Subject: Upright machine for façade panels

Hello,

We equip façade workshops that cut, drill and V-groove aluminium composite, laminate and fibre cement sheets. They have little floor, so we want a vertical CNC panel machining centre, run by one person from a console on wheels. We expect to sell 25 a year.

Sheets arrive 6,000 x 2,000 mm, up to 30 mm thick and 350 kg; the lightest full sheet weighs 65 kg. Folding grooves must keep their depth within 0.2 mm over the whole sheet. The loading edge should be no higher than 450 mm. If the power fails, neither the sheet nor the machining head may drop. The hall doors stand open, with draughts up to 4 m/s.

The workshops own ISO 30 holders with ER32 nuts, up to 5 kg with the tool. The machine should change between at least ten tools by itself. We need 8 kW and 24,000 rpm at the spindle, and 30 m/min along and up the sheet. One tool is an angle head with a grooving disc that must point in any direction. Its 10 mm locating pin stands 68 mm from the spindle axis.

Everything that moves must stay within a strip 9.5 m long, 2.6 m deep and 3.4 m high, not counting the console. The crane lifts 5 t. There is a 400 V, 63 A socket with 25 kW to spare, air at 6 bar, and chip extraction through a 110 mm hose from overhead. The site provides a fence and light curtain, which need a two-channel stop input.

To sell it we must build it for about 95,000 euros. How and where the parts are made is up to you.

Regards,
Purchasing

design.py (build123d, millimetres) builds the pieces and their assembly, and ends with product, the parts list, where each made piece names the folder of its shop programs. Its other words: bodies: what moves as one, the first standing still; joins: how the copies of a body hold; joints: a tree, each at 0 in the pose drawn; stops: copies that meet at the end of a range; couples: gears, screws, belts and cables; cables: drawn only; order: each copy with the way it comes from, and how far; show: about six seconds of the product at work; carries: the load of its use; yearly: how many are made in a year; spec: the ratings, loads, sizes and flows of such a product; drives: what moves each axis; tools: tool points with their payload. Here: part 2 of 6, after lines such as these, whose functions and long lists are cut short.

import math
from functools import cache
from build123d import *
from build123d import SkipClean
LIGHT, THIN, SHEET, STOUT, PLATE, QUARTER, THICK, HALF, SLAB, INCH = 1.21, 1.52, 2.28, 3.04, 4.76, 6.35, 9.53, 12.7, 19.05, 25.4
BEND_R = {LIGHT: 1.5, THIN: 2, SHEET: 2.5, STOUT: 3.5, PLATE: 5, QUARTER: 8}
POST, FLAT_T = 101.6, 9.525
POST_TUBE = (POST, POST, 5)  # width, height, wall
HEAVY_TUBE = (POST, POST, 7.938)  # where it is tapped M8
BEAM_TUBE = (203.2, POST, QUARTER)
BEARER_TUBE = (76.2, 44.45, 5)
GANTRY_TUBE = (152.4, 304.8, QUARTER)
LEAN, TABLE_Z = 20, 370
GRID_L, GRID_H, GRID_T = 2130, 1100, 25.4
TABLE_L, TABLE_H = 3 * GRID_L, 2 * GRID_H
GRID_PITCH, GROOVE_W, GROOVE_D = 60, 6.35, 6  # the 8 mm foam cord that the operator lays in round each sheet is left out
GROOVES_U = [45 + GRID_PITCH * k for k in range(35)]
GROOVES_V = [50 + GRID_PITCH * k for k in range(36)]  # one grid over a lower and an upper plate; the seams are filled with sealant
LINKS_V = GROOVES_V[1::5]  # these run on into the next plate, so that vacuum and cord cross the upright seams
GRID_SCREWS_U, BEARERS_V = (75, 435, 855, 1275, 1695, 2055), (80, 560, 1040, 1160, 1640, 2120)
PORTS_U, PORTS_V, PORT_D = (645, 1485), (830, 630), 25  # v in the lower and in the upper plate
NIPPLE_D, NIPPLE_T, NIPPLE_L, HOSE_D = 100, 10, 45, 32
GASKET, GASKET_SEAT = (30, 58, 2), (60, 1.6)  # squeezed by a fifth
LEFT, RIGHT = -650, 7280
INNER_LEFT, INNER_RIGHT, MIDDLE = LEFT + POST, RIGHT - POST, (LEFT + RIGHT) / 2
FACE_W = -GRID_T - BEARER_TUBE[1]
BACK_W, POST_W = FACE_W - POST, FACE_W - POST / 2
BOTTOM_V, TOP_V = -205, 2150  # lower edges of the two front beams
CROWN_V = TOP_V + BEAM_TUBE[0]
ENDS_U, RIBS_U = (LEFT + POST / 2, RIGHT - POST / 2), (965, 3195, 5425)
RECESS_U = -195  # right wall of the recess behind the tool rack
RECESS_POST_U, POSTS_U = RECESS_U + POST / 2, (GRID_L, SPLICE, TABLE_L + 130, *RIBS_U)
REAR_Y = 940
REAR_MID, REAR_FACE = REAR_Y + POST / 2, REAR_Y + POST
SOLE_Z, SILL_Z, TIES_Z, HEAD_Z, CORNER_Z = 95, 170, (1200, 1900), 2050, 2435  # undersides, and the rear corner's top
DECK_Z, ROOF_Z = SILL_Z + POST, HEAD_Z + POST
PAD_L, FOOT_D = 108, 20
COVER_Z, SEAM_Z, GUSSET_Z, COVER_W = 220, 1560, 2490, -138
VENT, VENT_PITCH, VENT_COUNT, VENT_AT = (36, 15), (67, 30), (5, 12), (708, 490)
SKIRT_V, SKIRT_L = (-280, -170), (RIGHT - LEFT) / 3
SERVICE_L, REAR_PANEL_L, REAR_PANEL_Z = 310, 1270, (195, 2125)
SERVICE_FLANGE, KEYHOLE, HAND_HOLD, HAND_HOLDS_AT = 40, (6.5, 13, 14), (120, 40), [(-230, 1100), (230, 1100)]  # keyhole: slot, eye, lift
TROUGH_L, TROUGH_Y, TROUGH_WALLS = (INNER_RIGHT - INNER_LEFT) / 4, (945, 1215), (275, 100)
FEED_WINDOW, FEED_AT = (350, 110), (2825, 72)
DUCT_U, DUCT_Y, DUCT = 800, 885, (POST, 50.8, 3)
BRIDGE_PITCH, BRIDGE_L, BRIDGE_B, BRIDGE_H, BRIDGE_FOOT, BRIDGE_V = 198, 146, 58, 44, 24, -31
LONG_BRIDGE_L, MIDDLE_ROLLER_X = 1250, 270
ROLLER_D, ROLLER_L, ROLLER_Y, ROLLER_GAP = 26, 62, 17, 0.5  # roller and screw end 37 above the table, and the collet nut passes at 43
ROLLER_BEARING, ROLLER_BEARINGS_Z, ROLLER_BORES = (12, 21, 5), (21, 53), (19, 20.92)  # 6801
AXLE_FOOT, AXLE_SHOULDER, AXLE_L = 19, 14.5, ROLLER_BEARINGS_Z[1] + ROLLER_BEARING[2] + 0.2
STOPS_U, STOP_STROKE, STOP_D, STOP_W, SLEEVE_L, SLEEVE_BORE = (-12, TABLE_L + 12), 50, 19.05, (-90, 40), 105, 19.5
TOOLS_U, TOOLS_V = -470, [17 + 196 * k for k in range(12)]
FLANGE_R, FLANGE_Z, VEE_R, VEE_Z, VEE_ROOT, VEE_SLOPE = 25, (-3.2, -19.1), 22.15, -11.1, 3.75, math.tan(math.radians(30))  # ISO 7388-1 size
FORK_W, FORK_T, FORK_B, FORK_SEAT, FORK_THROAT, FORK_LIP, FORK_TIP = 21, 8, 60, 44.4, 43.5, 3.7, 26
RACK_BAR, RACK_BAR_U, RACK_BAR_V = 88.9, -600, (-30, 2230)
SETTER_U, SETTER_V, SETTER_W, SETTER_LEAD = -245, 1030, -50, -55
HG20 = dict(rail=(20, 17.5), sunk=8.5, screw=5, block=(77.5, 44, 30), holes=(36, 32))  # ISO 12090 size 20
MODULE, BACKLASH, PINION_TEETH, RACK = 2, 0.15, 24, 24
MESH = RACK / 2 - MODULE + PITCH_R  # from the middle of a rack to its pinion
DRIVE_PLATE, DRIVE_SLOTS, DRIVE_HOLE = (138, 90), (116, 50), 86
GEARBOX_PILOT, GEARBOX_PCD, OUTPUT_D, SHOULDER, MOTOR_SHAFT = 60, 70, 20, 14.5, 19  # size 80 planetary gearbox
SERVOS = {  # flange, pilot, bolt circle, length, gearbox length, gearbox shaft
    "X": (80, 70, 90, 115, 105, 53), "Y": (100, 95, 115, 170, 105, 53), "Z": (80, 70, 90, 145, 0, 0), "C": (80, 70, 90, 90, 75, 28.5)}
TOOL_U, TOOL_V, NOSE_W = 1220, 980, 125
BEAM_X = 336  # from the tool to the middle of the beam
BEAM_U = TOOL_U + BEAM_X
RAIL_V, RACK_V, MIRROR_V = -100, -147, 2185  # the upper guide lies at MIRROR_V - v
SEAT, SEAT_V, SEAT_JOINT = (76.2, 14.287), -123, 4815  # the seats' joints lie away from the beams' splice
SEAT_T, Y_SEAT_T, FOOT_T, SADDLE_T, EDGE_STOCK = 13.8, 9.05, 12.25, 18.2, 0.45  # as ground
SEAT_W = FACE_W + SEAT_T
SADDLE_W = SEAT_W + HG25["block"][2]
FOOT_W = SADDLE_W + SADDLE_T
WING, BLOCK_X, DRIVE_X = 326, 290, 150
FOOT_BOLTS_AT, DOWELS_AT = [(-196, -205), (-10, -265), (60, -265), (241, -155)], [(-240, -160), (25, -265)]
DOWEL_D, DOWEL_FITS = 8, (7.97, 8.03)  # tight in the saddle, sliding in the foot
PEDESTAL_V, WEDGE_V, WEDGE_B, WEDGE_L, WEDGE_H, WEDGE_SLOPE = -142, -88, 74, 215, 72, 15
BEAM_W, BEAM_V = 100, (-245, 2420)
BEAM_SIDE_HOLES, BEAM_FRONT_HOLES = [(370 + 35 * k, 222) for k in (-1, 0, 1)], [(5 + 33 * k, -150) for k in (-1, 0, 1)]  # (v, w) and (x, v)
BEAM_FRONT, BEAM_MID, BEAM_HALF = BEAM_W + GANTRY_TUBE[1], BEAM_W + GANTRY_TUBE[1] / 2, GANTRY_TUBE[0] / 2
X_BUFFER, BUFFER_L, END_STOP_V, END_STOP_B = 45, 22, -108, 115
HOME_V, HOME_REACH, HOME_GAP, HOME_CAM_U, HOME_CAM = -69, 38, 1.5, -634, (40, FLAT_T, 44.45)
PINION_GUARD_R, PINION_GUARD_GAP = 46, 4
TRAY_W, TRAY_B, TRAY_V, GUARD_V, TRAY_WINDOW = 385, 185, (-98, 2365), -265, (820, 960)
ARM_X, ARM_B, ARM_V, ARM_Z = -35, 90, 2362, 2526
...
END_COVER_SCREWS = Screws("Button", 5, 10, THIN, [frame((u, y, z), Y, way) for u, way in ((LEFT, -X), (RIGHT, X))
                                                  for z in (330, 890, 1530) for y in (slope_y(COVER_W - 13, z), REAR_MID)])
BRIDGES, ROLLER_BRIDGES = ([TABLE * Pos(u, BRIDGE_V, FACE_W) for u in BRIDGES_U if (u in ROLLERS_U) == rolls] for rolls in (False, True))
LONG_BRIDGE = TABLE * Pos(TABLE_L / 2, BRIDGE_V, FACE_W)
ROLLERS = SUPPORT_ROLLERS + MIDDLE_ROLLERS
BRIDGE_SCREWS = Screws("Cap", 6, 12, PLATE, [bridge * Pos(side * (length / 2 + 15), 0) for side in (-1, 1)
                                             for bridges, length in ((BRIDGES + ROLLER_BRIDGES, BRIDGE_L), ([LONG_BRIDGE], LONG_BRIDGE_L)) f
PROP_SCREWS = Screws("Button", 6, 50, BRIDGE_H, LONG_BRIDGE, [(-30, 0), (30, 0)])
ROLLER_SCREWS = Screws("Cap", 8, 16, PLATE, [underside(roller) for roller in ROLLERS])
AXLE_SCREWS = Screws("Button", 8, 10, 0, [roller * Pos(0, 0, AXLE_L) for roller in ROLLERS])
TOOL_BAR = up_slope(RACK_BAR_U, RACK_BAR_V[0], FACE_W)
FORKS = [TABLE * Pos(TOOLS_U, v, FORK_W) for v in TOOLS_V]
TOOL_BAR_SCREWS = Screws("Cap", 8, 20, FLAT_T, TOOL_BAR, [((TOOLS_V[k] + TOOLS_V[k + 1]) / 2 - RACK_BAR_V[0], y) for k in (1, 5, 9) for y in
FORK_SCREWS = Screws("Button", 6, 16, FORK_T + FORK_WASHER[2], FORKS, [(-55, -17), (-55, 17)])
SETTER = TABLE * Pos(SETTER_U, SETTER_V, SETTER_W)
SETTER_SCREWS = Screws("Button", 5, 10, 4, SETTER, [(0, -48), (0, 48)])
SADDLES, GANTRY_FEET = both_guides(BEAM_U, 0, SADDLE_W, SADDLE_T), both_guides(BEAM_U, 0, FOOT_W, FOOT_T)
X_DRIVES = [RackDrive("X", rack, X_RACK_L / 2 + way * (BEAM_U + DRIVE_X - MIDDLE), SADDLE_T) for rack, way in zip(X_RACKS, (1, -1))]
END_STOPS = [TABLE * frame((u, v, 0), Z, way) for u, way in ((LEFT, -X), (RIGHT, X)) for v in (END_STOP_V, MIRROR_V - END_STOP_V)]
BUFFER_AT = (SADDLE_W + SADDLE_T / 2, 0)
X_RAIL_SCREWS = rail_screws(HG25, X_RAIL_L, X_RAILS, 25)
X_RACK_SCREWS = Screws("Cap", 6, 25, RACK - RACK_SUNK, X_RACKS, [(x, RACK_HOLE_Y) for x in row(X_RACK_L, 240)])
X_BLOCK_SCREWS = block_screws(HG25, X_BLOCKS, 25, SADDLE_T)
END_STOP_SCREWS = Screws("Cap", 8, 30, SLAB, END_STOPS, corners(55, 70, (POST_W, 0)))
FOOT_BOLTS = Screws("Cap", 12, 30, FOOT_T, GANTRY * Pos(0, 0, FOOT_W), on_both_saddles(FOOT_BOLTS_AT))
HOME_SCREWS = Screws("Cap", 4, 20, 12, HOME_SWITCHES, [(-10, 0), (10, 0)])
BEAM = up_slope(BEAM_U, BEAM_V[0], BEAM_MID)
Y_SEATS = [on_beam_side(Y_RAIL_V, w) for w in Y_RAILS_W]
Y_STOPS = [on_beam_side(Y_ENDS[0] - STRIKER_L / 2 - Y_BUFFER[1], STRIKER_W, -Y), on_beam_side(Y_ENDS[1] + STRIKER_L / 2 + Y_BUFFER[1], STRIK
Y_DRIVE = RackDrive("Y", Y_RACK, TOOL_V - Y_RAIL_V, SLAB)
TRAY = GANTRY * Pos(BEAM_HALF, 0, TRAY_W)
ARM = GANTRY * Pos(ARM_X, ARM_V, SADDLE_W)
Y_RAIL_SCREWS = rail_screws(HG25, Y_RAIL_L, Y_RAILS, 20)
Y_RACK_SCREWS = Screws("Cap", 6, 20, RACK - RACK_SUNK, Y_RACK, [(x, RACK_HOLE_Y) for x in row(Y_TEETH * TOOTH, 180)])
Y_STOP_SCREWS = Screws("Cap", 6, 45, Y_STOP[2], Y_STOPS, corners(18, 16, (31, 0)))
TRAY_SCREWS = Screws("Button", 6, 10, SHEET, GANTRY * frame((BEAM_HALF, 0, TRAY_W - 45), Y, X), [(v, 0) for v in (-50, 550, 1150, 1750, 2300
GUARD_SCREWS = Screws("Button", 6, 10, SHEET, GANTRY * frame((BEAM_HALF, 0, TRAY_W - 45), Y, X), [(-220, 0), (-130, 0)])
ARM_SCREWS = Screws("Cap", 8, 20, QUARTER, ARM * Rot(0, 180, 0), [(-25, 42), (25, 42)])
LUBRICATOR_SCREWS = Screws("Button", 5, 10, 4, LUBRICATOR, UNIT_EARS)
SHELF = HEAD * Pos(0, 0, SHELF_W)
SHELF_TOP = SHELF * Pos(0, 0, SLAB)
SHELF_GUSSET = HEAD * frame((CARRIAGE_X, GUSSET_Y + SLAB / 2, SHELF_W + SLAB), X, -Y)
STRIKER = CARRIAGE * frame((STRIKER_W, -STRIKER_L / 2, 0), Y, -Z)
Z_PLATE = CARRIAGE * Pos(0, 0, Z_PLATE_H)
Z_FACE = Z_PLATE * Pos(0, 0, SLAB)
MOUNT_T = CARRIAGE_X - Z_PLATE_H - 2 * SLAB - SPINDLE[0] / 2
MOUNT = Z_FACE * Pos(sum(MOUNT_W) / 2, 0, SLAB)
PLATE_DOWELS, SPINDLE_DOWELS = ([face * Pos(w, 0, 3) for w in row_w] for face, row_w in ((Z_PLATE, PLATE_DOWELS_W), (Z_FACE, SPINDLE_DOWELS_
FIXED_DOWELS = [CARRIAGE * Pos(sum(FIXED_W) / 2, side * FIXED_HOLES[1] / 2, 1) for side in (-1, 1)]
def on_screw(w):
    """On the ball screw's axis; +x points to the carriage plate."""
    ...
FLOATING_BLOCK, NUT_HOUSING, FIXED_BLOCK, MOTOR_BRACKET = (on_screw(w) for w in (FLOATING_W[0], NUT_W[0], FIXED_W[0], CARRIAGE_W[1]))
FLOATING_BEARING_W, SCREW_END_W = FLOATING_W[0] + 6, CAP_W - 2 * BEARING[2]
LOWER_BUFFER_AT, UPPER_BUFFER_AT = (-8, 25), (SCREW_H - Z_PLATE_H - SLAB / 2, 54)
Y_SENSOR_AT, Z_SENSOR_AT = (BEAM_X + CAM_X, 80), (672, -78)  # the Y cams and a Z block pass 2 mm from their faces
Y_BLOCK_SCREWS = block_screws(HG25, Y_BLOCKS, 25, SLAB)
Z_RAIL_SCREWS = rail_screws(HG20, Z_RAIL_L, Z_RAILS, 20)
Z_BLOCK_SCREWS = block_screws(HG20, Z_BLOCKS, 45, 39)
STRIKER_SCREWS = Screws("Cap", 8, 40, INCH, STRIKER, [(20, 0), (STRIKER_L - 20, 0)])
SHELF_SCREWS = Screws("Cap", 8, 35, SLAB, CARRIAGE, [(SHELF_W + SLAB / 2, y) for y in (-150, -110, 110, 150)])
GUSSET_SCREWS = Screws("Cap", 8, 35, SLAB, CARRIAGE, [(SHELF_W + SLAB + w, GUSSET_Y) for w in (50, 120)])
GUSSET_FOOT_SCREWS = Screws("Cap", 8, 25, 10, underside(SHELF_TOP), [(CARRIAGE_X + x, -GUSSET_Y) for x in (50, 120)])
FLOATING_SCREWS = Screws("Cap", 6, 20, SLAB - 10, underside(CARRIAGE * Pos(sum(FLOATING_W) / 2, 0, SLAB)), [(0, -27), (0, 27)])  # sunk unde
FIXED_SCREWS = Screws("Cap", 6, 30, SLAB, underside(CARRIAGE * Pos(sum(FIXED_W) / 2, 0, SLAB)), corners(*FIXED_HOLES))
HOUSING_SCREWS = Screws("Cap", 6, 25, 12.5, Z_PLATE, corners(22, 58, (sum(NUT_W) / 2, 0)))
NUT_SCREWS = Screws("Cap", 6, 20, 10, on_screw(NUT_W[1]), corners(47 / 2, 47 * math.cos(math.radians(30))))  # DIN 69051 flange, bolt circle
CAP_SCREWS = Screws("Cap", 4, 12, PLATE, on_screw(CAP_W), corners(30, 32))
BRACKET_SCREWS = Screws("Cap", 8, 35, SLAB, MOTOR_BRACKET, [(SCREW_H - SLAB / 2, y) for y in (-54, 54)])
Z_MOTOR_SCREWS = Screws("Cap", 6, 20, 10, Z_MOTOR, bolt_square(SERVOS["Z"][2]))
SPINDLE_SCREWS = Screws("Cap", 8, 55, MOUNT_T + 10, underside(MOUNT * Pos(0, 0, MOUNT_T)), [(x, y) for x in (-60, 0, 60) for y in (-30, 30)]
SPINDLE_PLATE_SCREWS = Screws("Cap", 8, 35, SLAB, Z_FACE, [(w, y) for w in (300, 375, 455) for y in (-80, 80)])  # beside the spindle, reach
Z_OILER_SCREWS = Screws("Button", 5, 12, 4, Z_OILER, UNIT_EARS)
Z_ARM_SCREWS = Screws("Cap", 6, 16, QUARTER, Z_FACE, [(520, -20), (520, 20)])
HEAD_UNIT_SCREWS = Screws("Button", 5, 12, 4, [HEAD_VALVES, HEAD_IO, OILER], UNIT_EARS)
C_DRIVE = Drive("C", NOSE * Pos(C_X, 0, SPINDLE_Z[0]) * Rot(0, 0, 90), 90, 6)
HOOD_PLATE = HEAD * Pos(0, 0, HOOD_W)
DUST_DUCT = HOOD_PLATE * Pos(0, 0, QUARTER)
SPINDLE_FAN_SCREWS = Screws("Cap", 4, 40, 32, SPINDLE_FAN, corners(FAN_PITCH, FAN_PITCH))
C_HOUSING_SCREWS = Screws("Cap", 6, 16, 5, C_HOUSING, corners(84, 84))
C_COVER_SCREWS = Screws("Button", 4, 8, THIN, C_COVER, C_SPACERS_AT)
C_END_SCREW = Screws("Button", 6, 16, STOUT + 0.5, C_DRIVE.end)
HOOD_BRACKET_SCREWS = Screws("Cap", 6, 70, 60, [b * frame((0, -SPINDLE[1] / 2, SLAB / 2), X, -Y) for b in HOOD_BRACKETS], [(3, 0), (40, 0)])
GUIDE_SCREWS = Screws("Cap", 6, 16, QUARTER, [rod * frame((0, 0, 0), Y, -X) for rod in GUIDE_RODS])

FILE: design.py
BRUSH_SCREWS = Screws("Button", 5, 12, QUARTER, HOOD_PLATE, [(-170, -248), (0, -248), (108, -40), (0, 143), (-223, 19), (-261, -150)])
DUST_SCREWS = Screws("Button", 5, 10, 4, DUST_DUCT, corners(MOUTH[0] + 6, MOUTH[1] + 6, MOUTH_AT))
COLLAR_SCREWS = Screws("Button", 5, 10, 4, DUST_DUCT, COLLAR_EARS)

# ---- Head cover
HEAD_COVER = HEAD * Pos(0, 0, HEAD_W[1])
STANDOFFS = [CARRIAGE * Pos(w, y, SLAB) for w, y in STANDOFFS_AT]
HEAD_SCREWS = Screws("Button", 5, 8, THIN, HEAD_COVER * Pos(0, 0, -THIN), [(x, y) for x in HEAD_SCREWS_X for y in HEAD_SCREWS_Y], clinched=True)
LEFT_CHEEK_SCREWS = Screws("Cap", 8, 35, SLAB, [underside(standoff) for standoff in STANDOFFS])
RIGHT_CHEEK_SCREWS = Screws("Button", 6, 12, SHEET, HEAD * frame((HEAD_X[1] - SHEET, 0, SHELF_W + SLAB / 2), Y, X), [(y, 0) for y in (-150, 0, 150)])
TABS = [frame((x, y, TAB_Z), inward, outward) * Pos(0, 0, -THIN) for x, inward, y, outward in (  # left top, right top, right bottom
    *((x, inward, HEAD_Y[1] - TAB_Z * math.tan(math.radians(HEAD_SLOPE)), Y.rotate(Axis.X, HEAD_SLOPE)) for x, inward in zip(HEAD_X, (X, -X))), (HEAD_X[1], -X, HEAD_Y[0], -Y))]
TAB_SCREWS = Screws("Button", 5, 8, THIN, [HEAD_COVER * tab for tab in TABS], [(20, -170), (20, 170)], clinched=True)
STAYS = [SHELF * frame((x, SHELF_Y[0], SLAB / 2), X, -Y) for x in STAYS_X]
STAY_SCREWS = Screws("Button", 6, 10, THIN, [stay * Pos(0, 0, STAY_L) for stay in STAYS])

# ---- Energy chains
CHAIN_H, Z_CHAIN_H, Y_CHAIN_R, Y_CHAIN_X, Y_CHAIN_V, Z_CHAIN_Y = 45, 30, 95, 152, (125, 790), -220
X_CHAIN_U, X_CHAIN_Y, X_CHAIN_Z = (3200, 4200), 1095, (ROOF_Z + SHEET + CHAIN_H / 2, ARM_Z + CHAIN_H / 2)  # fixed end and bend
Z_CHAIN_X = (CARRIAGE_X - Z_PLATE_H - SLAB - QUARTER - Z_CHAIN_H / 2, CARRIAGE_X + Z_CHAIN_H / 2)
X_CHAIN = Chain(frame((X_CHAIN_U[1], X_CHAIN_Y, sum(X_CHAIN_Z) / 2), X, -Y), (X_CHAIN_Z[1] - X_CHAIN_Z[0]) / 2,
                (X_CHAIN_U[1] - X_CHAIN_U[0], X_CHAIN_U[1] - BEAM_U - ARM_X + ARM_B / 2), 190, CHAIN_H, 90)
Y_CHAIN = Chain(GANTRY * frame((Y_CHAIN_X, Y_CHAIN_V[0], TRAY_W + CHAIN_H / 2 + Y_CHAIN_R), -Y, -X), Y_CHAIN_R, (Y_CHAIN_V[1] - Y_CHAIN_V[0],) * 2, 135, CHAIN_H, 45)
Z_CHAIN = Chain(HEAD * frame((sum(Z_CHAIN_X) / 2, Z_CHAIN_Y, 890), Z, -Y), (Z_CHAIN_X[1] - Z_CHAIN_X[0]) / 2, (305, 390), 76, Z_CHAIN_H, 40, on_tray=False)
CHAIN_BRACKET = SHELF_TOP * Pos(BEAM_X + Y_CHAIN_X, Y_CHAIN_V[1] - TOOL_V + 25)
CHAIN_BRACKET_SCREWS = Screws("Cap", 6, 16, QUARTER, CHAIN_BRACKET, [(-45, 30), (45, 30)])
CHAIN_ROLLER, CHAIN_AXLE_D, CHAIN_POST_B = (60, 204), 12, 50  # they carry the X chain's upper run, which then spans 1950 at most; the chain arm passes over them
CHAIN_ROLLER_Z = ARM_Z - 12 - CHAIN_ROLLER[0] / 2
CHAIN_ROLLERS = [frame((u, X_CHAIN_Y, CHAIN_ROLLER_Z), Z, Y) for u in (1300, 3080)]
CHAIN_AXLE_ENDS = [end * Pos(0, 0, CHAIN_ROLLER[1] / 2) for roller in CHAIN_ROLLERS for end in (roller, underside(roller))]
CHAIN_POSTS = [end * Pos(ROOF_Z + SHEET - CHAIN_ROLLER_Z, 0) for end in CHAIN_AXLE_ENDS]

# ---- Cabinet; it opens to the rear
CASE = frame((CABINET_U, CABINET_Y, DECK_Z), -X, Y)
CHASSIS = CASE * Pos(0, 0, CHASSIS_Z)
CASE_SIDES = [CASE * frame((side * CABINET[0] / 2, y, 0), Y * side, X * side) for side, y in ((1, 0), (-1, CABINET[1]))]  # air comes in low and leaves high
TIE_BAR = CASE * Pos(0, *TIE_BAR_AT)
ROOF = CASE * frame((0, CABINET[1], ROOF_WINDOW_Z), X, -Y)
CASE_DOOR = CASE * Pos(0, CABINET[1] / 2, CABINET[2])
SERVO_DRIVES = [CHASSIS * Pos(x, DRIVES_Y) for x in DRIVES_X]
INVERTER, LINE_FILTER = (CHASSIS * Pos(x, DRIVES_Y) for x in (100, 270))
RESISTORS = [CASE * frame((x, CABINET[1], z), Z, Y) for x, z in RESISTORS_AT]  # outside, on the roof
DIN_RAIL = CHASSIS * Pos(0, DIN_Y)
CONTROLLER, SUPPLY, SAFETY_RELAY, TERMINALS, MONITOR = (DIN_RAIL * Pos(x, 0) for x in (-340, -190, -120, 385, 448))
CONTACTORS, BREAKERS = ([DIN_RAIL * Pos(x + pitch * k, 0) for k in range(4)] for x, pitch in ((-65, 48), (135, 56)))
FAN, EXIT_FILTER = (side * Pos(*FAN_AT, SHEET) for side in CASE_SIDES)
BOARD_SEATS = [CHASSIS * Pos(-380, 170, -SHEET), CHASSIS * Pos(-230, 170, -SHEET), SHELF_TOP * Pos(680, 80)]
BOARDS = [seat * Pos(0, 0, SPACER_L) for seat in BOARD_SEATS]
BOARD_STANDOFFS, SPACERS = ([seat * Pos(x, y) for seat in seats for x, y in corners(*BOARD_HOLES)] for seats in (BOARD_SEATS[:2], BOARD_SEATS[2:]))
DEVICE_EARS = [(0, -110), (0, 110)]
CASE_SCREWS = Screws("Cap", 8, 12, SHEET, Pos(CABINET_U, 0, DECK_Z), [(x, y) for x in (-CABINET_FEET, CABINET_FEET) for y in SILL_HOLES_Y[1:]])
DEVICE_SCREWS = Screws("Button", 5, 10, 4, [*SERVO_DRIVES, INVERTER, LINE_FILTER], DEVICE_EARS, clinched=True)
RESISTOR_SCREWS = Screws("Button", 5, 10, 4, RESISTORS, DEVICE_EARS, clinched=True)
DIN_SCREWS = Screws("Button", 5, 8, 1, DIN_RAIL, [(x, 0) for x in (-400, 0, 400)], clinched=True)
FAN_SCREWS = Screws("Cap", 4, 30, 25, [FAN, EXIT_FILTER], corners(FILTER_PITCH, FILTER_PITCH), clinched=True)
CASE_STRIP = CHASSIS * Pos(CONSOLE_EXIT[0], 170)
CASE_STRIP_SCREWS = Screws("Button", 5, 10, 4, CASE_STRIP, UNIT_EARS, clinched=True)
CASE_BOARD_SCREWS, HEAD_BOARD_SCREWS = (Screws("Cap", 3, 6, BOARD[2], boards, corners(*BOARD_HOLES)) for boards in (BOARDS[:2], BOARDS[2:]))
BOARD_COVER_SCREWS = Screws("Button", 5, 12, 4, BOARD_SEATS[2], [(0, side * (BOARD_COVER[1] / 2 + 9)) for side in (-1, 1)])
MOTOR_LEADS = [Lead(d, drive, -6, -60, 170) for d, drive in zip((9, 9, 9, 9, 8), SERVO_DRIVES)]
ENCODER_LEADS = [Lead(7, drive, 6, 60, 170) for drive in SERVO_DRIVES]
SPINDLE_LEAD = Lead(CORE_D, INVERTER, 4, 60, 190, 238, corners(CORE_PITCH, CORE_PITCH))
RESISTOR_LEADS = [Lead(8, INVERTER, -8, 80, 190, 222), Lead(8, SERVO_DRIVES[2], 4, 80, 170, 222)]
SENSOR_LEADS = [Lead(d, CONTROLLER, x, 45, 70) for d, x in ((9, -90), (6, -78), (4, -30), (4, -18), (4, 0), (4, 45), (4, 55))]
VALVE_LEADS, STOP_VALVE_LEAD = [Lead(4, BOARDS[0], 6 * k - 33, BOARD_PLUG_Y, 10, 240) for k in range(len(VALVES))], Lead(5, BOARDS[1], 0, BOARD_PLUG_Y, 10, 240)
PUMP_LEADS, RELEASE_LEAD = [Lead(12, contactor, 0, -32, 75, 246) for contactor in CONTACTORS[2:]], Lead(4, MONITOR, 4, 10, 115)
MAINS_LEAD, FRAME_EARTH, GANTRY_EARTH = Lead(22, TERMINALS, 30, 0, 55), Lead(8, TERMINALS, 8, 12, 55), Lead(4.5, TERMINALS, -4, 12, 55)


def door_screws(door, width, height):
    flanges = [door * frame((side * width / 2, 0, -16), Y, X * side) for side in (1, -1)]
    return Screws("Button", 5, 8, THIN, flanges, [(-height / 3, 0), (height / 3, 0)], clinched=True)


CASE_DOOR_SCREWS = door_screws(CASE_DOOR, CABINET[0] + 2 * SHEET, CABINET[1])

# ---- Console
CONSOLE_BASE = CONSOLE * Pos(*BASE_AT, BASE_Z)
CASTORS = [CONSOLE_BASE * Pos(x, y, -STOUT) * Rot(0, 0, 180) for x, y in corners(*CASTORS_AT)]
DESK = CONSOLE * Pos(0, DESK_Y, DESK_Z)
TILT = Rot(90 - CONSOLE_LEAN, 0, 0)
FASCIA = DESK * TILT
BOX_H = BOX_Y[1] - BOX_Y[0]
CONSOLE_BOX = FASCIA * frame((0, BOX_Y[0], -STOUT), -X, -Z)
CONSOLE_FLOOR = FASCIA * frame((0, BOX_Y[0] - SHEET, -STOUT), X, Y)
CONSOLE_DOOR = CONSOLE_BOX * Pos(0, BOX_H / 2, BOX_DEPTH)
STAND_IN = 8 + POST / 2
STANDS = [CONSOLE_FLOOR * frame((x, STAND_IN, 0), -Z, Y) for x in (-STAND_X, STAND_X)]
STAND_L = (STANDS[0].position.Z - BASE_Z) / math.cos(math.radians(CONSOLE_LEAN))
POST_FEET = [CONSOLE_BASE * Pos((CONSOLE_BASE.inverse() * stand * Pos(STAND_L, 0)).position) for stand in STANDS]
POST_FOOT_Y = spots_on(CONSOLE_BASE, POST_FEET)[0][1]
BASE_RIBS = [CONSOLE_BASE * frame((0, y + PLATE / 2, -STOUT), X, -Y) for side in (-1, 1) for y in (POST_FOOT_Y + side * POST / 2, side * (CASTORS_AT[1] / 2 - 40))]
SHELF_RIBS = [DESK * frame((x - PLATE / 2, 0, 0), Y, X) for x in (-STAND_X, STAND_X)]
CORD_GRIPS = [CASE * frame((CONSOLE_EXIT[0], 0, CONSOLE_EXIT[1]), X, Y), *(CONSOLE_FLOOR * Pos(x, STAND_IN) for x in (-STAND_X, STAND_X))]
CONSOLE_STRIP = CONSOLE_FLOOR * Pos(0, 150, SHEET)
PANEL_PC = FASCIA * Pos(0, SCREEN_Y)
KEY_AT = (100, 85)
KEY_SWITCH = CONSOLE_BOX * frame((BOX_B / 2, *KEY_AT), Y, X)
BUTTONS = {colour: [FASCIA * Pos(*at) for at, c in zip(BUTTONS_AT, BUTTON_COLOURS) if c == colour] for colour in BUTTON_COLOURS}
CONTROLS_AT = [STOP_BUTTON_AT, USB_AT, *BUTTONS_AT]
CONTACT_BLOCKS = [*(FASCIA * Pos(x, y, -STOUT) for x, y in CONTROLS_AT), KEY_SWITCH * Pos(0, 0, -SHEET)]
KEYBOARD, MOUSE = DESK * Pos(-60, -150), DESK * Pos(240, -200)
PENDANT = DESK * frame((PENDANT_X, -SHELF_DEPTH, -25), X, -Y)
CASTOR_SCREWS = Screws("Button", 10, 20, STOUT, CASTORS)
SCREEN_SCREWS = Screws("Button", 5, 10, STOUT, underside(PANEL_PC), corners(SCREEN[0] - 20, SCREEN[1] - 60))
CONSOLE_STRIP_SCREWS = Screws("Button", 5, 10, 4, CONSOLE_STRIP, UNIT_EARS, clinched=True)
CONSOLE_DOOR_SCREWS = door_screws(CONSOLE_DOOR, BOX_B, BOX_H)

# ---- Earth studs, by the piece that each is welded to
EARTHED = {"Corner post": frame((INNER_LEFT, REAR_MID - 20, 1400), Y, X), "Chassis plate": CHASSIS * Pos(385, 250),
           "Cabinet door": underside(CASE_DOOR * Pos(385, -300, BEND_R[THIN])), "Service panel": underside(SERVICE * Pos(-110, 1400)),
           "Gantry beam": GANTRY * frame((BEAM_HALF, 2000, BEAM_MID + 40), Y, X), "Y chain bracket": CHAIN_BRACKET * Pos(0, 30, QUARTER)}


# ================================================================ Frame weldment
def member(section, length, place=None, *patterns, bevels=(0, 0)):
    """A sawn length of box section with its tapped holes."""
    with BuildPart() as part:
        tube(section, length, bevels)
        tapped_holes(part, place, *patterns)
    return part.part


def make_long_bottom_beam():
    return member(BEAM_TUBE, SPANS[0], BOTTOM_BEAMS[0], BRIDGE_SCREWS, PROP_SCREWS, SKIRT_SCREWS)


def make_short_bottom_beam():
    return member(BEAM_TUBE, SPANS[1], BOTTOM_BEAMS[1], BRIDGE_SCREWS, SKIRT_SCREWS)


def make_long_top_beam():
    return member(BEAM_TUBE, SPANS[0])


def make_short_top_beam():
    return member(BEAM_TUBE, SPANS[1])


def make_long_rear_beam():
    return member(POST_TUBE, SPANS[0], REAR_BEAMS[0][1], REAR_SCREWS, SERVICE_SCREWS, HANGERS)


def make_short_rear_beam():
    return member(POST_TUBE, SPANS[1], REAR_BEAMS[1][1], REAR_SCREWS, HANGERS)


def make_left_end_post():
    return member(HEAVY_TUBE, CROWN_V - SOLE_V, END_POSTS[0], END_STOP_SCREWS, END_COVER_SCREWS, TOOL_BAR_SCREWS, RECESS_SCREWS, bevels=(-LEAN, 0))


def make_right_end_post():
    return member(HEAVY_TUBE, CROWN_V - SOLE_V, END_POSTS[1], END_STOP_SCREWS, END_COVER_SCREWS, bevels=(-LEAN, 0))


def make_recess_post():
    return member(POST_TUBE, TOP_V - POST_V, RECESS_POST, RECESS_SCREWS)


def make_sloping_post():
    return member(POST_TUBE, TOP_V - POST_V)


def make_front_leg():
    return member(POST_TUBE, BOTTOM_V - SOLE_V, bevels=(-LEAN, 0))


def make_corner_post():
    return member(POST_TUBE, CORNER_Z - SOLE_Z, CORNER_POSTS[0], END_COVER_SCREWS, SERVICE_POST_SCREWS)


def make_rear_post():
    return member(POST_TUBE, HEAD_Z - DECK_Z)


def make_rear_leg():
    return member(POST_TUBE, SILL_Z - SOLE_Z)


def make_cross_sill():
    return member(POST_TUBE, REAR_Y - CROSS_SILLS[0].position.Y, bevels=(LEAN, 0))


def make_mounting_sill():
    start = MOUNTING_SILLS[0].position.Y
    with BuildPart() as part:
        tube(HEAVY_TUBE, REAR_Y - start, (LEAN, 0))
        bore(8, 0, POST, [(y - start, 0) for y in SILL_HOLES_Y])
    return part.part


def make_lower_tie():
    return member(POST_TUBE, REAR_Y - LOWER_TIES[0].position.Y, bevels=(LEAN, 0))


def make_upper_tie():
    return member(POST_TUBE, REAR_Y - UPPER_TIES[0].position.Y, bevels=(LEAN, 0))


def bearer(k):
    """All rows are drilled alike; the lowest one guides a side stop."""
    with BuildPart() as part:
        tube(BEARER_TUBE, BEARER_U[k + 1] - BEARER_U[k])
        tapped_holes(part, BEARERS[k][0], GRID_SCREWS, FACE_SCREWS)
        bore(SLEEVE_BORE, -POST, POST, [(STOPS_U[k] - BEARER_U[k], 0)])
    return part.part


def make_long_bearer():
    return bearer(0)


def make_short_bearer():
    return bearer(1)


def make_end_bearer():
    return member(BEARER_TUBE, TABLE_H - 10, END_BEARERS[0], FACE_SCREWS)


def flat_bar(length, width, thickness):
    with BuildPart() as part:
        block(0, length, -width / 2, width / 2, 0, thickness)
    return part.part


def rail_seat(length, place):
    with BuildPart() as part:
        block(0, length, -SEAT[0] / 2, SEAT[0] / 2 - EDGE_STOCK, 0, SEAT_T)
        tapped_holes(part, place, X_RAIL_SCREWS, X_RACK_SCREWS)
    return part.part


def make_long_rail_seat():
    return rail_seat(SEAT_JOINT - LEFT, SEATS[0][0])


def make_short_rail_seat():
    return rail_seat(RIGHT - SEAT_JOINT, SEATS[1][0])


def make_chain_roller_post():
    """The roller's axle drops into its slot."""
    axle, r = CHAIN_ROLLER_Z - ROOF_Z - SHEET, CHAIN_AXLE_D / 2
    with BuildPart() as part:
        prism(oblong(0, axle + 22, -CHAIN_POST_B / 2, CHAIN_POST_B / 2, 3), 0, QUARTER)
        prism(oblong(axle - r, axle + 30, -r - 0.15, r + 0.15, 3), 0, QUARTER, mode=CUT)
    return part.part


def make_home_cam():
    return flat_bar(*HOME_CAM)

def make_foot_pad():
    with BuildPart() as part:
        prism(centred(POST, PAD_L, 8), 0, INCH)
        bore(FOOT_D, 0, INCH)
    return part.part


def cap(length, width):
    with BuildPart() as part:
        prism(centred(length - 3, width - 3, 11), 0, PLATE)
    return part.part


def make_tube_cap():
    return cap(POST, POST)


def make_end_gusset():
    clear_w, clear_v, low = BACK_W - 4, MIRROR_V - END_STOP_V - END_STOP_B / 2 - 10, SEAM_Z + 2
    with BuildPart() as part:
        prism([(REAR_FACE, low), (REAR_FACE, GUSSET_Z, 10), (slope_y(clear_w, GUSSET_Z), GUSSET_Z), (*side_view(clear_v, clear_w), 3),
               side_view(clear_v, COVER_W), (slope_y(COVER_W, low), low)], 0, PLATE)
        prism(oblong(818, 842, 1720, 1810, 10), 0, PLATE, mode=CUT)  # lifting slot
    return part.part


def make_manifold():
    with BuildPart() as part:
        tube(POST_TUBE, MANIFOLD_U[1] - MANIFOLD_U[0])
        bore(22, 0, POST, [(u - MANIFOLD_U[0], 0) for u in VALVES_U])
        bore(9, 0, POST, [(GAUGE_PORT.position.X - MANIFOLD_U[0], 0)])
        bore(50, -POST, 0, [(u - MANIFOLD_U[0], 0) for u in STUBS_U])
    return part.part


def make_inlet_stub():
    d, wall, length = STUB
    with BuildPart() as part:
        boss(d, 0, length, plane=Plane.YZ)
        bore(d - 2 * wall, 0, length, plane=Plane.YZ)
    return part.part


def make_cable_duct():
    width, height, wall = DUCT
    length = RIBS_U[1] + POST - DUCT_U
    with BuildPart() as part:
        block(0, length, -width / 2, width / 2, 0, height)
        block(0, length, wall - width / 2, width / 2 - wall, wall, height, CUT)
    return part.part


def trough():
    width = TROUGH_Y[1] - TROUGH_Y[0]
    folded([(0, TROUGH_WALLS[0]), (0, 0), (width, 0), (width, TROUGH_WALLS[1])], SHEET, 1, TROUGH_L - 1, Plane.YZ)


def make_chain_trough():
    with BuildPart() as part:
        trough()
    return part.part


def make_feed_trough():
    with BuildPart() as part:
        trough()
        prism(centred(*FEED_WINDOW, WINDOW_R), -5, 5, Plane((FEED_AT[0] - TROUGHS[0].position.X, 0, FEED_AT[1]), X, Y), CUT)
        clinch_holes(part, TROUGHS[0], X_CHAIN.ends[0])
    return part.part


def make_stop_sleeve():
    with BuildPart() as part:
        turned([(0, 0), (15, 0), (15.5, 0.5), (15.5, SLEEVE_L), (0, SLEEVE_L)])
        bore(SLEEVE_BORE, 0, SLEEVE_L)
        bore(NOSE_CORE, 0, 28)
        bore(NOSE_THREAD[0], 0, 24)
    return part.part


def make_setter_bracket():
    wall = RECESS_U - SETTER_U
    with BuildPart() as part:
        folded([(wall, -80), (wall, 0), (-40, 0)], QUARTER, -60, 60, Plane.XZ)
        tapped_holes(part, SETTER, SETTER_SCREWS)
    return part.part


# ================================================================ Table
def plate_grooves(k):
    """In the lower or upper plate: v of the grooves along the table and of the links, and the ends of the grooves up it."""
    rows, links = ([v - k * GRID_H for v in all_v if 0 < v - k * GRID_H < GRID_H] for all_v in (GROOVES_V, LINKS_V))
    return rows, links, (-GROOVE_W, rows[-1]) if k else (rows[0], GRID_H + GROOVE_W)


def grid_plate(k, stock=0):
    (rows, links, (low, high)), top, depth = plate_grooves(k), GRID_T + stock, GROOVE_D + stock
    with BuildPart() as part:
        block(0.2, GRID_L - 0.2, 0.2, GRID_H - 0.2, 0, top)
        bore(PORT_D, 0, top, [(u, PORTS_V[k]) for u in PORTS_U])
        clearance_holes(part, GRIDS[k][0], GRID_SCREWS, PORT_SCREWS, counterbore=15)
        with BuildSketch(Plane.XY.offset(top)):
            for v in rows:
                with Locations((GRID_L / 2, v)):
                    SlotCenterToCenter(GRID_L if v in links else GROOVES_U[-1] - GROOVES_U[0], GROOVE_W)
        extrude(amount=-depth, mode=CUT)
        with SkipClean(), Locations([(u, (low + high) / 2, top) for u in GROOVES_U]):
            Box(GROOVE_W, high - low, 2 * depth, mode=CUT)
    return part.part


def make_lower_grid_plate():
    return grid_plate(0)


def make_upper_grid_plate():
    return grid_plate(1)


def make_port_nipple():
    with BuildPart() as part:
        turned([(0, 0), (NIPPLE_D / 2, 0), (NIPPLE_D / 2, NIPPLE_T), (HOSE_D / 2, NIPPLE_T), (HOSE_D / 2, NIPPLE_L - 1), (HOSE_D / 2 - 1, NIPPLE_L), (0, NIPPLE_L)])
        bore(PORT_D, 0, NIPPLE_L)
        bore(GASKET_SEAT[0], 0, GASKET_SEAT[1])
        tapped_holes(part, underside(PORTS[0]), PORT_SCREWS)
    return part.part


# ================================================================ Covers of the frame
def make_left_face_panel():
    stop = STOPS_U[0] - RECESS_U
    with BuildPart() as part:
        prism(oblong(0, -RECESS_U - 1, 5, TABLE_H - 10, 2), 0, THIN)
        prism(oblong(stop - 14, stop + 30, BEARERS_V[0] - 14, BEARERS_V[0] + 14, 10), 0, THIN, mode=CUT)
        clearance_holes(part, LEFT_PANEL, FACE_SCREWS)
    return part.part


def make_right_face_panel():
    stop = STOPS_U[1] - TABLE_L
    with BuildPart() as part:
        prism(oblong(1, RIGHT - TABLE_L, -28, TABLE_H + 35, 2), 0, THIN)
        prism(oblong(stop - 30, stop + 14, BEARERS_V[0] - 14, BEARERS_V[0] + 14, 10), 0, THIN, mode=CUT)
        clearance_holes(part, RIGHT_PANEL, FACE_SCREWS)
    return part.part


def make_recess_panel():
    with BuildPart() as part:
        prism(oblong(0, RECESS_POST_U - ENDS_U[0], POST_V - 20, TOP_V + 20, 2), 0, THIN)
        bore(GROMMET_D / 2, 0, THIN, [(SETTER_U + SETTER_LEAD - ENDS_U[0], SETTER_V)])
        clearance_holes(part, RECESS_PANEL, RECESS_SCREWS)
    return part.part


def make_skirt():
    with BuildPart() as part:
        prism(oblong(0.5 - SKIRT_L / 2, SKIRT_L / 2 - 0.5, SKIRT_V[0] - SKIRT_V[1], 0, 2), 0, THIN)
        clearance_holes(part, SKIRTS[0], SKIRT_SCREWS)
    return part.part


def make_end_cover():
    clear_w, clear_v = BACK_W - 4, END_STOP_V + END_STOP_B / 2 + 5
    with BuildPart() as part:
        prism([(REAR_FACE - 8, COVER_Z, 2), (REAR_FACE - 8, SEAM_Z, 2), (slope_y(COVER_W, SEAM_Z), SEAM_Z, 2), side_view(clear_v, COVER_W),
               (*side_view(clear_v, clear_w), 2), (slope_y(clear_w, COVER_Z), COVER_Z, 2)], 0, THIN)
        slots(VENT, VENT_PITCH, VENT_COUNT, VENT_AT, THIN)
        clearance_holes(part, END_COVERS[0], END_COVER_SCREWS)
    return part.part


def make_rear_panel():
    half, (slot, eye, lift) = REAR_PANEL_L / 2 - 1, KEYHOLE
    with BuildPart() as part:
        folded([(-half, 18), (-half, 0), (half, 0), (half, 18)], LIGHT, -REAR_PANEL_Z[1], -REAR_PANEL_Z[0], Plane.XZ)
        for rows, z in ((10, 520), (18, 1780)):  # the pumps' cooling air comes in low and from below, and leaves high
            slots((200, 11), (260, 26), (4, rows), (0, z), LIGHT)
        with BuildSketch():
            with Locations(HAND_HOLDS_AT):
                RectangleRounded(*HAND_HOLD, WINDOW_R)
            with Locations([(x, z - lift) for x, z in spots_on(REAR_PANELS[0], HANGERS.seats[:2])]):
                Circle(eye / 2)
                with Locations((0, lift / 2)):
                    SlotCenterToCenter(lift, slot, rotation=90)
        extrude(amount=LIGHT, mode=CUT)
        clearance_holes(part, REAR_PANELS[0], REAR_SCREWS)
    return part.part


def make_service_panel():
    with BuildPart() as part:
        folded([(1 - SERVICE_L / 2, SERVICE_FLANGE), (1 - SERVICE_L / 2, 0), (SERVICE_L / 2 - 8, 0)], SHEET, -REAR_PANEL_Z[1], -REAR_PANEL_Z[0], Plane.XZ)
        bore(52, 0, SHEET, spots_on(SERVICE, SERVICE_UNITS))
        clearance_holes(part, SERVICE, SERVICE_SCREWS, SERVICE_POST_SCREWS)
        clinch_holes(part, SERVICE, SERVICE_UNIT_SCREWS)
    return part.part


# ================================================================ Panel supports, stops and tool rack
def bridge(length):
    a, b, top = length / 2 - PLATE, length / 2 + BRIDGE_FOOT, BRIDGE_H - PLATE
    folded([(-b, 0), (-a, 0), (-a, top), (a, top), (a, 0), (b, 0)], PLATE, -BRIDGE_B / 2, BRIDGE_B / 2, Plane.XZ)


def make_support_bridge():
    with BuildPart() as part:
        bridge(BRIDGE_L)
        clearance_holes(part, BRIDGES[0], BRIDGE_SCREWS)
    return part.part


def make_roller_bridge():
    with BuildPart() as part:
        add(make_support_bridge())
        clearance_holes(part, ROLLER_BRIDGES[0], ROLLER_SCREWS)
    return part.part


def make_long_bridge():
    with BuildPart() as part:
        bridge(LONG_BRIDGE_L)
        clearance_holes(part, LONG_BRIDGE, BRIDGE_SCREWS, PROP_SCREWS, ROLLER_SCREWS)
    return part.part


def make_bridge_prop():
    with BuildPart() as part:
        prism(centred(RACK_BAR, 31.75), 0, BRIDGE_H - PLATE)
        clearance_holes(part, LONG_BRIDGE, PROP_SCREWS)
    return part.part


def make_roller_axle():
    r, z = ROLLER_BEARING[0] / 2 - 0.005, ROLLER_BEARINGS_Z[0]
    with BuildPart() as part:
        turned([(0, 0), (AXLE_FOOT / 2, 0), (AXLE_FOOT / 2, z - 1), (AXLE_SHOULDER / 2, z - 1), (AXLE_SHOULDER / 2, z), (r, z), (r, AXLE_L - 0.5), (r - 0.5, AXLE_L), (0, AXLE_L)])
        tapped_holes(part, ROLLERS[0], ROLLER_SCREWS, AXLE_SCREWS, blind=True)
    return part.part


def make_support_roller():
    """Runs on two ball bearings; z = 0 is the bridge's top."""
    r, top, (waist, seat_d) = ROLLER_D / 2, ROLLER_GAP + ROLLER_L, ROLLER_BORES
    with BuildPart() as part:
        turned([(0, ROLLER_GAP), (r, ROLLER_GAP), (r, top - 1), (r - 1, top), (0, top)])
        bore(waist, 0, top)
        seat(seat_d, ROLLER_BEARINGS_Z[0] + ROLLER_BEARING[2], ROLLER_GAP)
        seat(seat_d, ROLLER_BEARINGS_Z[1], top)
    return part.part


def make_stop_pin():
    with BuildPart() as part:
        boss(STOP_D, 0, STOP_W[1] - STOP_W[0])
        bore(ROD_THREAD[0], 0, 18)
        bore(ROD_CORE, 0, 22)
    return part.part


def make_end_stop():
    with BuildPart() as part:
        half = END_STOP_B / 2
        prism([(BACK_W + 3, -half, 6), (0, -half, 6), (30, 20 - half, 6), (30, half - 20, 6), (0, half, 6), (BACK_W + 3, half, 6)], 0, SLAB)
        clearance_holes(part, END_STOPS[0], END_STOP_SCREWS)
        bore(10, 0, SLAB, [BUFFER_AT])
    return part.part


def make_tool_bar():
    with BuildPart() as part:
        block(0, RACK_BAR_V[1] - RACK_BAR_V[0], -RACK_BAR / 2, RACK_BAR / 2, 0, FLAT_T)
        clearance_holes(part, TOOL_BAR, TOOL_BAR_SCREWS)
    return part.part


def make_fork_bracket():
    foot_x, foot_z, ramp = RACK_BAR_U - 36 - TOOLS_U, FACE_W + FLAT_T - FORK_W, 40
    with BuildPart() as part:
        folded([(-33, 0), (foot_x + ramp, 0), (foot_x, -ramp), (foot_x, foot_z)], QUARTER, -FORK_B / 2, FORK_B / 2, Plane.XZ)
        tapped_holes(part, FORKS[0], FORK_SCREWS)
    return part.part


def fork_blank():
    jaw = [(-75, FORK_B / 2, 4), (FORK_TIP, FORK_B / 2, 1.5), (FORK_TIP, 26.5, 1.5), (10, FORK_THROAT / 2), (0, FORK_THROAT / 2)]
    with BuildPart() as part:
        prism(jaw + [(x, -y, *r) for x, y, *r in jaw[::-1]], 0, FORK_T)
        bore(FORK_SEAT, 0, FORK_T)
        clearance_holes(part, FORKS[0], FORK_SCREWS)
    return part.part


def make_tool_fork():
    """Its jaws have a 60 degree lip, which springs into the V groove of an ISO 7388-1 size 30 holder."""
    rise = (FORK_T - FORK_LIP) / 2

    def lip(r):
        return [(r + (rise + 1) / VEE_SLOPE, -1), (r - 1 / VEE_SLOPE, rise + 1), (r - 1 / VEE_SLOPE, FORK_T - rise - 1), (r + (rise + 1) / VEE_SLOPE, FORK_T + 1)]

    with BuildPart() as part:
        add(fork_blank())
        turned([(0, -1), *lip(FORK_SEAT / 2), (0, FORK_T + 1)], CUT)
        prism(lip(FORK_THROAT / 2) + [(-y, z) for y, z in lip(FORK_THROAT / 2)[::-1]], 0, FORK_TIP + 1, Plane.YZ, CUT)
    return part.part


# ================================================================ Gantry
def make_saddle():
    with BuildPart() as part:
        prism([(-WING, -35, 5), (-WING, -135, 10), (-140, -292, 10), (85, -292, 10), (110, -240, 10), (250, -240, 10), (WING, -150, 10), (WING, -35, 5)], 0, SADDLE_T)
        bore(DRIVE_HOLE, 0, SADDLE_T, [(DRIVE_X, RACK_V - MESH)])
        bore(DOWEL_FITS[0], 0, SADDLE_T, DOWELS_AT)
        clearance_holes(part, SADDLES[0], X_BLOCK_SCREWS)
        tapped_holes(part, SADDLES[0], FOOT_BOLTS, X_DRIVES[0].plate_screws, HOME_SCREWS)
        tapped_holes(part, SADDLES[1], ARM_SCREWS)
    return part.part


def make_pinion_guard():
    """Keeps fingers out of the nip between pinion and rack."""
    r, tip = PINION_GUARD_R, MESH - RACK / 2 - PINION_GUARD_GAP
    with BuildPart() as part:
        folded([(-r, tip), (-r, -r), (r, -r), (r, tip)], SHEET, SEAT_W - SADDLE_W - 2, 0, Plane.XY)
    return part.part


def make_gantry_foot():
    with BuildPart() as part:
        prism([(-264, -36, 5), (-264, -175, 8), (-135, -285, 8), (80, -285, 8), (80, -132, 6), (220, -132, 6), (220, -176, 6), (264, -176, 6), (264, -36, 5)], 0, FOOT_T)
        bore(DOWEL_FITS[1], 0, FOOT_T, DOWELS_AT)
        clearance_holes(part, GANTRY_FEET[0], FOOT_BOLTS)
        tapped_holes(part, GANTRY_FEET[1], LUBRICATOR_SCREWS)
    return part.part


def make_pedestal():
    return member(BEAM_TUBE, BEAM_W - FOOT_W - FOOT_T)


def make_wedge():
    sin, cos = math.sin(math.radians(WEDGE_SLOPE)), math.cos(math.radians(WEDGE_SLOPE))
    top, tip, half = PLATE + BEND_R[PLATE], WEDGE_H - WEDGE_L * sin, WEDGE_B / 2
    with BuildPart() as part:
        folded([(half, -WEDGE_H), (half, top), (-half, top), (-half, -WEDGE_H)], PLATE, 0, WEDGE_L, Plane.YZ)
        prism([(0, top + 1), (WEDGE_L + tip * sin, top + 1), (WEDGE_L + tip * sin, -tip * cos), (WEDGE_H * sin, -WEDGE_H * cos), (0, 0)],
              -WEDGE_B, WEDGE_B, Plane.XZ, Mode.INTERSECT)
    return part.part


def make_gantry_beam():
    with BuildPart() as part:
        tube(GANTRY_TUBE, BEAM_V[1] - BEAM_V[0], (0, -LEAN))
        bore(9, -BEAM_HALF, 0, [(v - BEAM_V[0], w - BEAM_MID) for v, w in BEAM_SIDE_HOLES], Plane.XZ)
        bore(9, 0, GANTRY_TUBE[1], [(v - BEAM_V[0], -x) for x, v in BEAM_FRONT_HOLES])
        tapped_holes(part, BEAM, Y_RACK_SCREWS, Y_STOP_SCREWS, TRAY_SCREWS, GUARD_SCREWS)
    return part.part


def make_lower_beam_cap():
    return cap(*GANTRY_TUBE[:2])


def make_upper_beam_cap():
    return cap(GANTRY_TUBE[0], round(GANTRY_TUBE[1] / COS))


def make_y_rail_seat():
    with BuildPart() as part:
        block(0, Y_RAIL_L, -Y_SEAT[0] / 2, Y_SEAT[0] / 2 - EDGE_STOCK, 0, Y_SEAT_T)
        tapped_holes(part, Y_SEATS[0], Y_RAIL_SCREWS)
    return part.part


def make_switch_cam():
    return flat_bar(CAM_L, SLAB, SLAB)


def make_y_stop():
    length, width, height = Y_STOP
    with BuildPart() as part:
        block(0, length, -width / 2, width / 2, 0, height)
        clearance_holes(part, Y_STOPS[0], Y_STOP_SCREWS)
        bore(6, 0, 12, [(0, Y_BUFFER_H)], Plane.YZ)
        bore(5, 0, 15, [(0, Y_BUFFER_H)], Plane.YZ)
    return part.part


def make_drive_plate():
    with BuildPart() as part:
        with BuildSketch():
            RectangleRounded(*DRIVE_PLATE, 6)
            Circle(GEARBOX_PILOT / 2, mode=CUT)
            with GridLocations(*DRIVE_SLOTS, 2, 2):
                SlotOverall(13, 9, rotation=90, mode=CUT)  # sets the mesh
        extrude(amount=THICK)
        clearance_holes(part, X_DRIVES[0].plate, X_DRIVES[0].face_screws)
    return part.part


def tray(start, end):
    folded([(TRAY_B, -25), (TRAY_B, 0), (0, 0), (0, -60)], SHEET, -end, -start, Plane.XZ)


def make_chain_tray():
    with BuildPart() as part:
        tray(*TRAY_V)
        prism(oblong(14, 140, *TRAY_WINDOW, 10), -SHEET, 0, mode=CUT)
        clearance_holes(part, TRAY, TRAY_SCREWS)
        clinch_holes(part, TRAY, Y_CHAIN.ends[0])
    return part.part


def make_drive_guard():
    corner = SHEET + BEND_R[SHEET] + 2
    with BuildPart() as part:
        tray(GUARD_V + corner, TRAY_V[0] - 2)
        folded([(GUARD_V + 20, 0), (GUARD_V, 0), (GUARD_V, -180)], SHEET, corner, TRAY_B - corner, Plane.YZ)
        clearance_holes(part, TRAY, GUARD_SCREWS)
    return part.part


def make_chain_arm():
    """Reaches over the top beam and ends level, under the moving end of the X chain."""
    knee_w = (ARM_Z - TABLE_Z - (ARM_V + QUARTER) * COS) / SIN
    knee = knee_w - SADDLE_W - QUARTER * math.tan(math.radians(LEAN / 2))
    reach = X_CHAIN_Y + X_CHAIN.width / 2 - side_view(ARM_V + QUARTER, knee_w)[0]
    with BuildPart() as part:
        folded([(60, 0), (0, 0), (0, knee), (reach * SIN, knee - reach * COS)], QUARTER, -ARM_B / 2, ARM_B / 2, Plane.YZ)
        clearance_holes(part, ARM, ARM_SCREWS)
        tapped_holes(part, ARM, X_CHAIN.ends[1])
    return part.part


# ================================================================ Carriage and Z slide
def make_carriage_plate():
    (back, front), half, lobe = CARRIAGE_W, CARRIAGE_HALF, Z_CHAIN_Y - 40
    with BuildPart() as part:
        prism([(back, -half, 10), (560, -half, 12), (590, lobe, 10), (front, lobe, 10), (front, half, 10), (back, half, 10)], 0, SLAB)
        bore(SENSOR_THREAD[0], 0, SLAB, [Z_SENSOR_AT])
        bore(DOWEL_FITS[0], 0, SLAB, spots_on(CARRIAGE, FIXED_DOWELS))
        bore(11, 0, SLAB, spots_on(CARRIAGE, Y_DRIVE.hub_screw.seats))  # for the key to the Y motor's clamping hub
        clearance_holes(part, CARRIAGE, Y_BLOCK_SCREWS, SHELF_SCREWS, GUSSET_SCREWS, FIXED_SCREWS, LEFT_CHEEK_SCREWS)
        clearance_holes(part, CARRIAGE, FLOATING_SCREWS, counterbore=11)
        tapped_holes(part, CARRIAGE, Z_RAIL_SCREWS, STRIKER_SCREWS, HEAD_UNIT_SCREWS, Z_CHAIN.ends[0])
        tapped_holes(part, CARRIAGE, BRACKET_SCREWS, blind=True)
    return part.part


def make_drive_shelf():
    with BuildPart() as part:
        prism(oblong(CARRIAGE_X, HEAD_X[1] - SHEET, *SHELF_Y, 3), 0, SLAB)
        bore(DRIVE_HOLE, 0, SLAB, [(BEAM_X + Y_RACK_X + MESH, 0)])
        bore(SENSOR_THREAD[0], 0, SLAB, [Y_SENSOR_AT])
        spacers = spots_on(SHELF, SPACERS)
        bore(3, SLAB - 8, SLAB, spacers)
        bore(2.5, SLAB - 10, SLAB, spacers)
        for d, depth in ((6, 14), (5, 17)):
            bore(d, -depth, 0, spots_on(STAYS[0], STAYS), Plane(SHELF.inverse() * STAYS[0]))
        clearance_holes(part, SHELF, GUSSET_FOOT_SCREWS, counterbore=10)
        tapped_holes(part, SHELF, Y_DRIVE.plate_screws, CHAIN_BRACKET_SCREWS, HEAD_UNIT_SCREWS, BOARD_COVER_SCREWS)
        tapped_holes(part, SHELF, SHELF_SCREWS, RIGHT_CHEEK_SCREWS, blind=True)
    return part.part


def make_shelf_gusset():
    with BuildPart() as part:
        prism([(0, 0, 2), (GUSSET_L, 0, 2), (GUSSET_L, 20, 5), (20, GUSSET_L, 5), (0, GUSSET_L, 2)], 0, SLAB)
        tapped_holes(part, SHELF_GUSSET, GUSSET_SCREWS, GUSSET_FOOT_SCREWS, blind=True)
    return part.part


def make_y_striker():
    with BuildPart() as part:
        block(0, STRIKER_L, -STRIKER_B / 2, STRIKER_B / 2, 0, STRIKER_B)
        clearance_holes(part, STRIKER, STRIKER_SCREWS, counterbore=15)
    return part.part

def make_z_plate():
    with BuildPart() as part:
        prism(oblong(*Z_PLATE_W, -Z_PLATE_HALF, Z_PLATE_HALF, 6), 0, SLAB)
        bore(DOWEL_FITS[0], 0, SLAB, spots_on(Z_PLATE, PLATE_DOWELS))
        clearance_holes(part, Z_PLATE, Z_BLOCK_SCREWS, HOUSING_SCREWS, counterbore=10)
        tapped_holes(part, Z_PLATE, Z_ARM_SCREWS, SPINDLE_PLATE_SCREWS, Z_OILER_SCREWS)
    return part.part


def make_block_riser():
    with BuildPart() as part:
        prism(centred(*RISER[:2], 2), 0, RISER[2])
        bore(THREADS[5][1], 0, RISER[2], corners(*HG20["holes"]))
    return part.part


def make_spindle_plate():
    """Stays on the spindle, and comes off the Z plate's two dowels with it."""
    with BuildPart() as part:
        prism(oblong(*SPINDLE_PLATE_W, -Z_PLATE_HALF, Z_PLATE_HALF, 6), 0, SLAB)
        bore(DOWEL_FITS[0], 0, SLAB, spots_on(Z_FACE, SPINDLE_DOWELS))
        bore(DOWEL_FITS[1], 0, SLAB, spots_on(Z_FACE, PLATE_DOWELS))
        clearance_holes(part, Z_FACE, SPINDLE_PLATE_SCREWS)
        clearance_holes(part, Z_FACE, SPINDLE_SCREWS, counterbore=10)
    return part.part


def make_spindle_mount():
    with BuildPart() as part:
        prism(centred(MOUNT_W[1] - MOUNT_W[0], MOUNT_B, 6), 0, MOUNT_T)
        bore(DOWEL_FITS[1], 0, MOUNT_T, spots_on(MOUNT, SPINDLE_DOWELS))
        clearance_holes(part, MOUNT, SPINDLE_SCREWS)
    return part.part


def bearing_block(span):
    prism(oblong(SCREW_RISE - BLOCK_H, SCREW_RISE, -BLOCK_B / 2, BLOCK_B / 2, 2), 0, span[1] - span[0])


def seat(d, floor, mouth):
    """A bored seat on the axis, with a lead-in at its mouth."""
    turned([(0, floor), (d / 2, floor), (d / 2, mouth - math.copysign(0.5, mouth - floor)), (d / 2 + 0.5, mouth), (0, mouth)], CUT)


def make_floating_block():
    length = FLOATING_W[1] - FLOATING_W[0]
    with BuildPart() as part:
        bearing_block(FLOATING_W)
        seat(BEARING[1], 0, length)
        bore(6, 0, length, [LOWER_BUFFER_AT])
        tapped_holes(part, FLOATING_BLOCK, FLOATING_SCREWS, blind=True)
    return part.part


def make_fixed_block():
    length = FIXED_W[1] - FIXED_W[0]
    with BuildPart() as part:
        bearing_block(FIXED_W)
        bore(28, 0, length)
        seat(BEARING[1], SCREW_END_W - FIXED_W[0], length)
        bore(DOWEL_FITS[1], -BLOCK_H, BLOCK_H, [(side * FIXED_HOLES[1] / 2, length / 2) for side in (-1, 1)], Plane.YZ)
        tapped_holes(part, FIXED_BLOCK, FIXED_SCREWS, CAP_SCREWS, blind=True)
    return part.part


def make_bearing_cap():
    with BuildPart() as part:
        prism(centred(42, 46, 4), 0, PLATE)
        bore(28, 0, PLATE)
        clearance_holes(part, on_screw(CAP_W), CAP_SCREWS)
    return part.part


def make_nut_housing():
    length = NUT_W[1] - NUT_W[0]
    with BuildPart() as part:
        prism(oblong(SCREW_H - Z_PLATE_H, SCREW_RISE - 4, -36, 36, 2), 0, length)
        seat(BALL_NUT_D, 0, length)
        tapped_holes(part, NUT_HOUSING, HOUSING_SCREWS, NUT_SCREWS, blind=True)
    return part.part


def make_motor_bracket():
    with BuildPart() as part:
        prism(oblong(-48, SCREW_H, -68, 68, 5), 0, SLAB)
        seat(SERVOS["Z"][1], 0, SLAB)
        bore(6, 0, SLAB, [UPPER_BUFFER_AT])
        clearance_holes(part, MOTOR_BRACKET, BRACKET_SCREWS)
        tapped_holes(part, MOTOR_BRACKET, Z_MOTOR_SCREWS)
    return part.part


def make_z_chain_arm():
    with BuildPart() as part:
        prism(oblong(497, 548, Z_CHAIN_Y - 38, 35, 5), 0, QUARTER)
        clearance_holes(part, Z_FACE, Z_ARM_SCREWS)
        tapped_holes(part, Z_FACE, Z_CHAIN.ends[1])
    return part.part
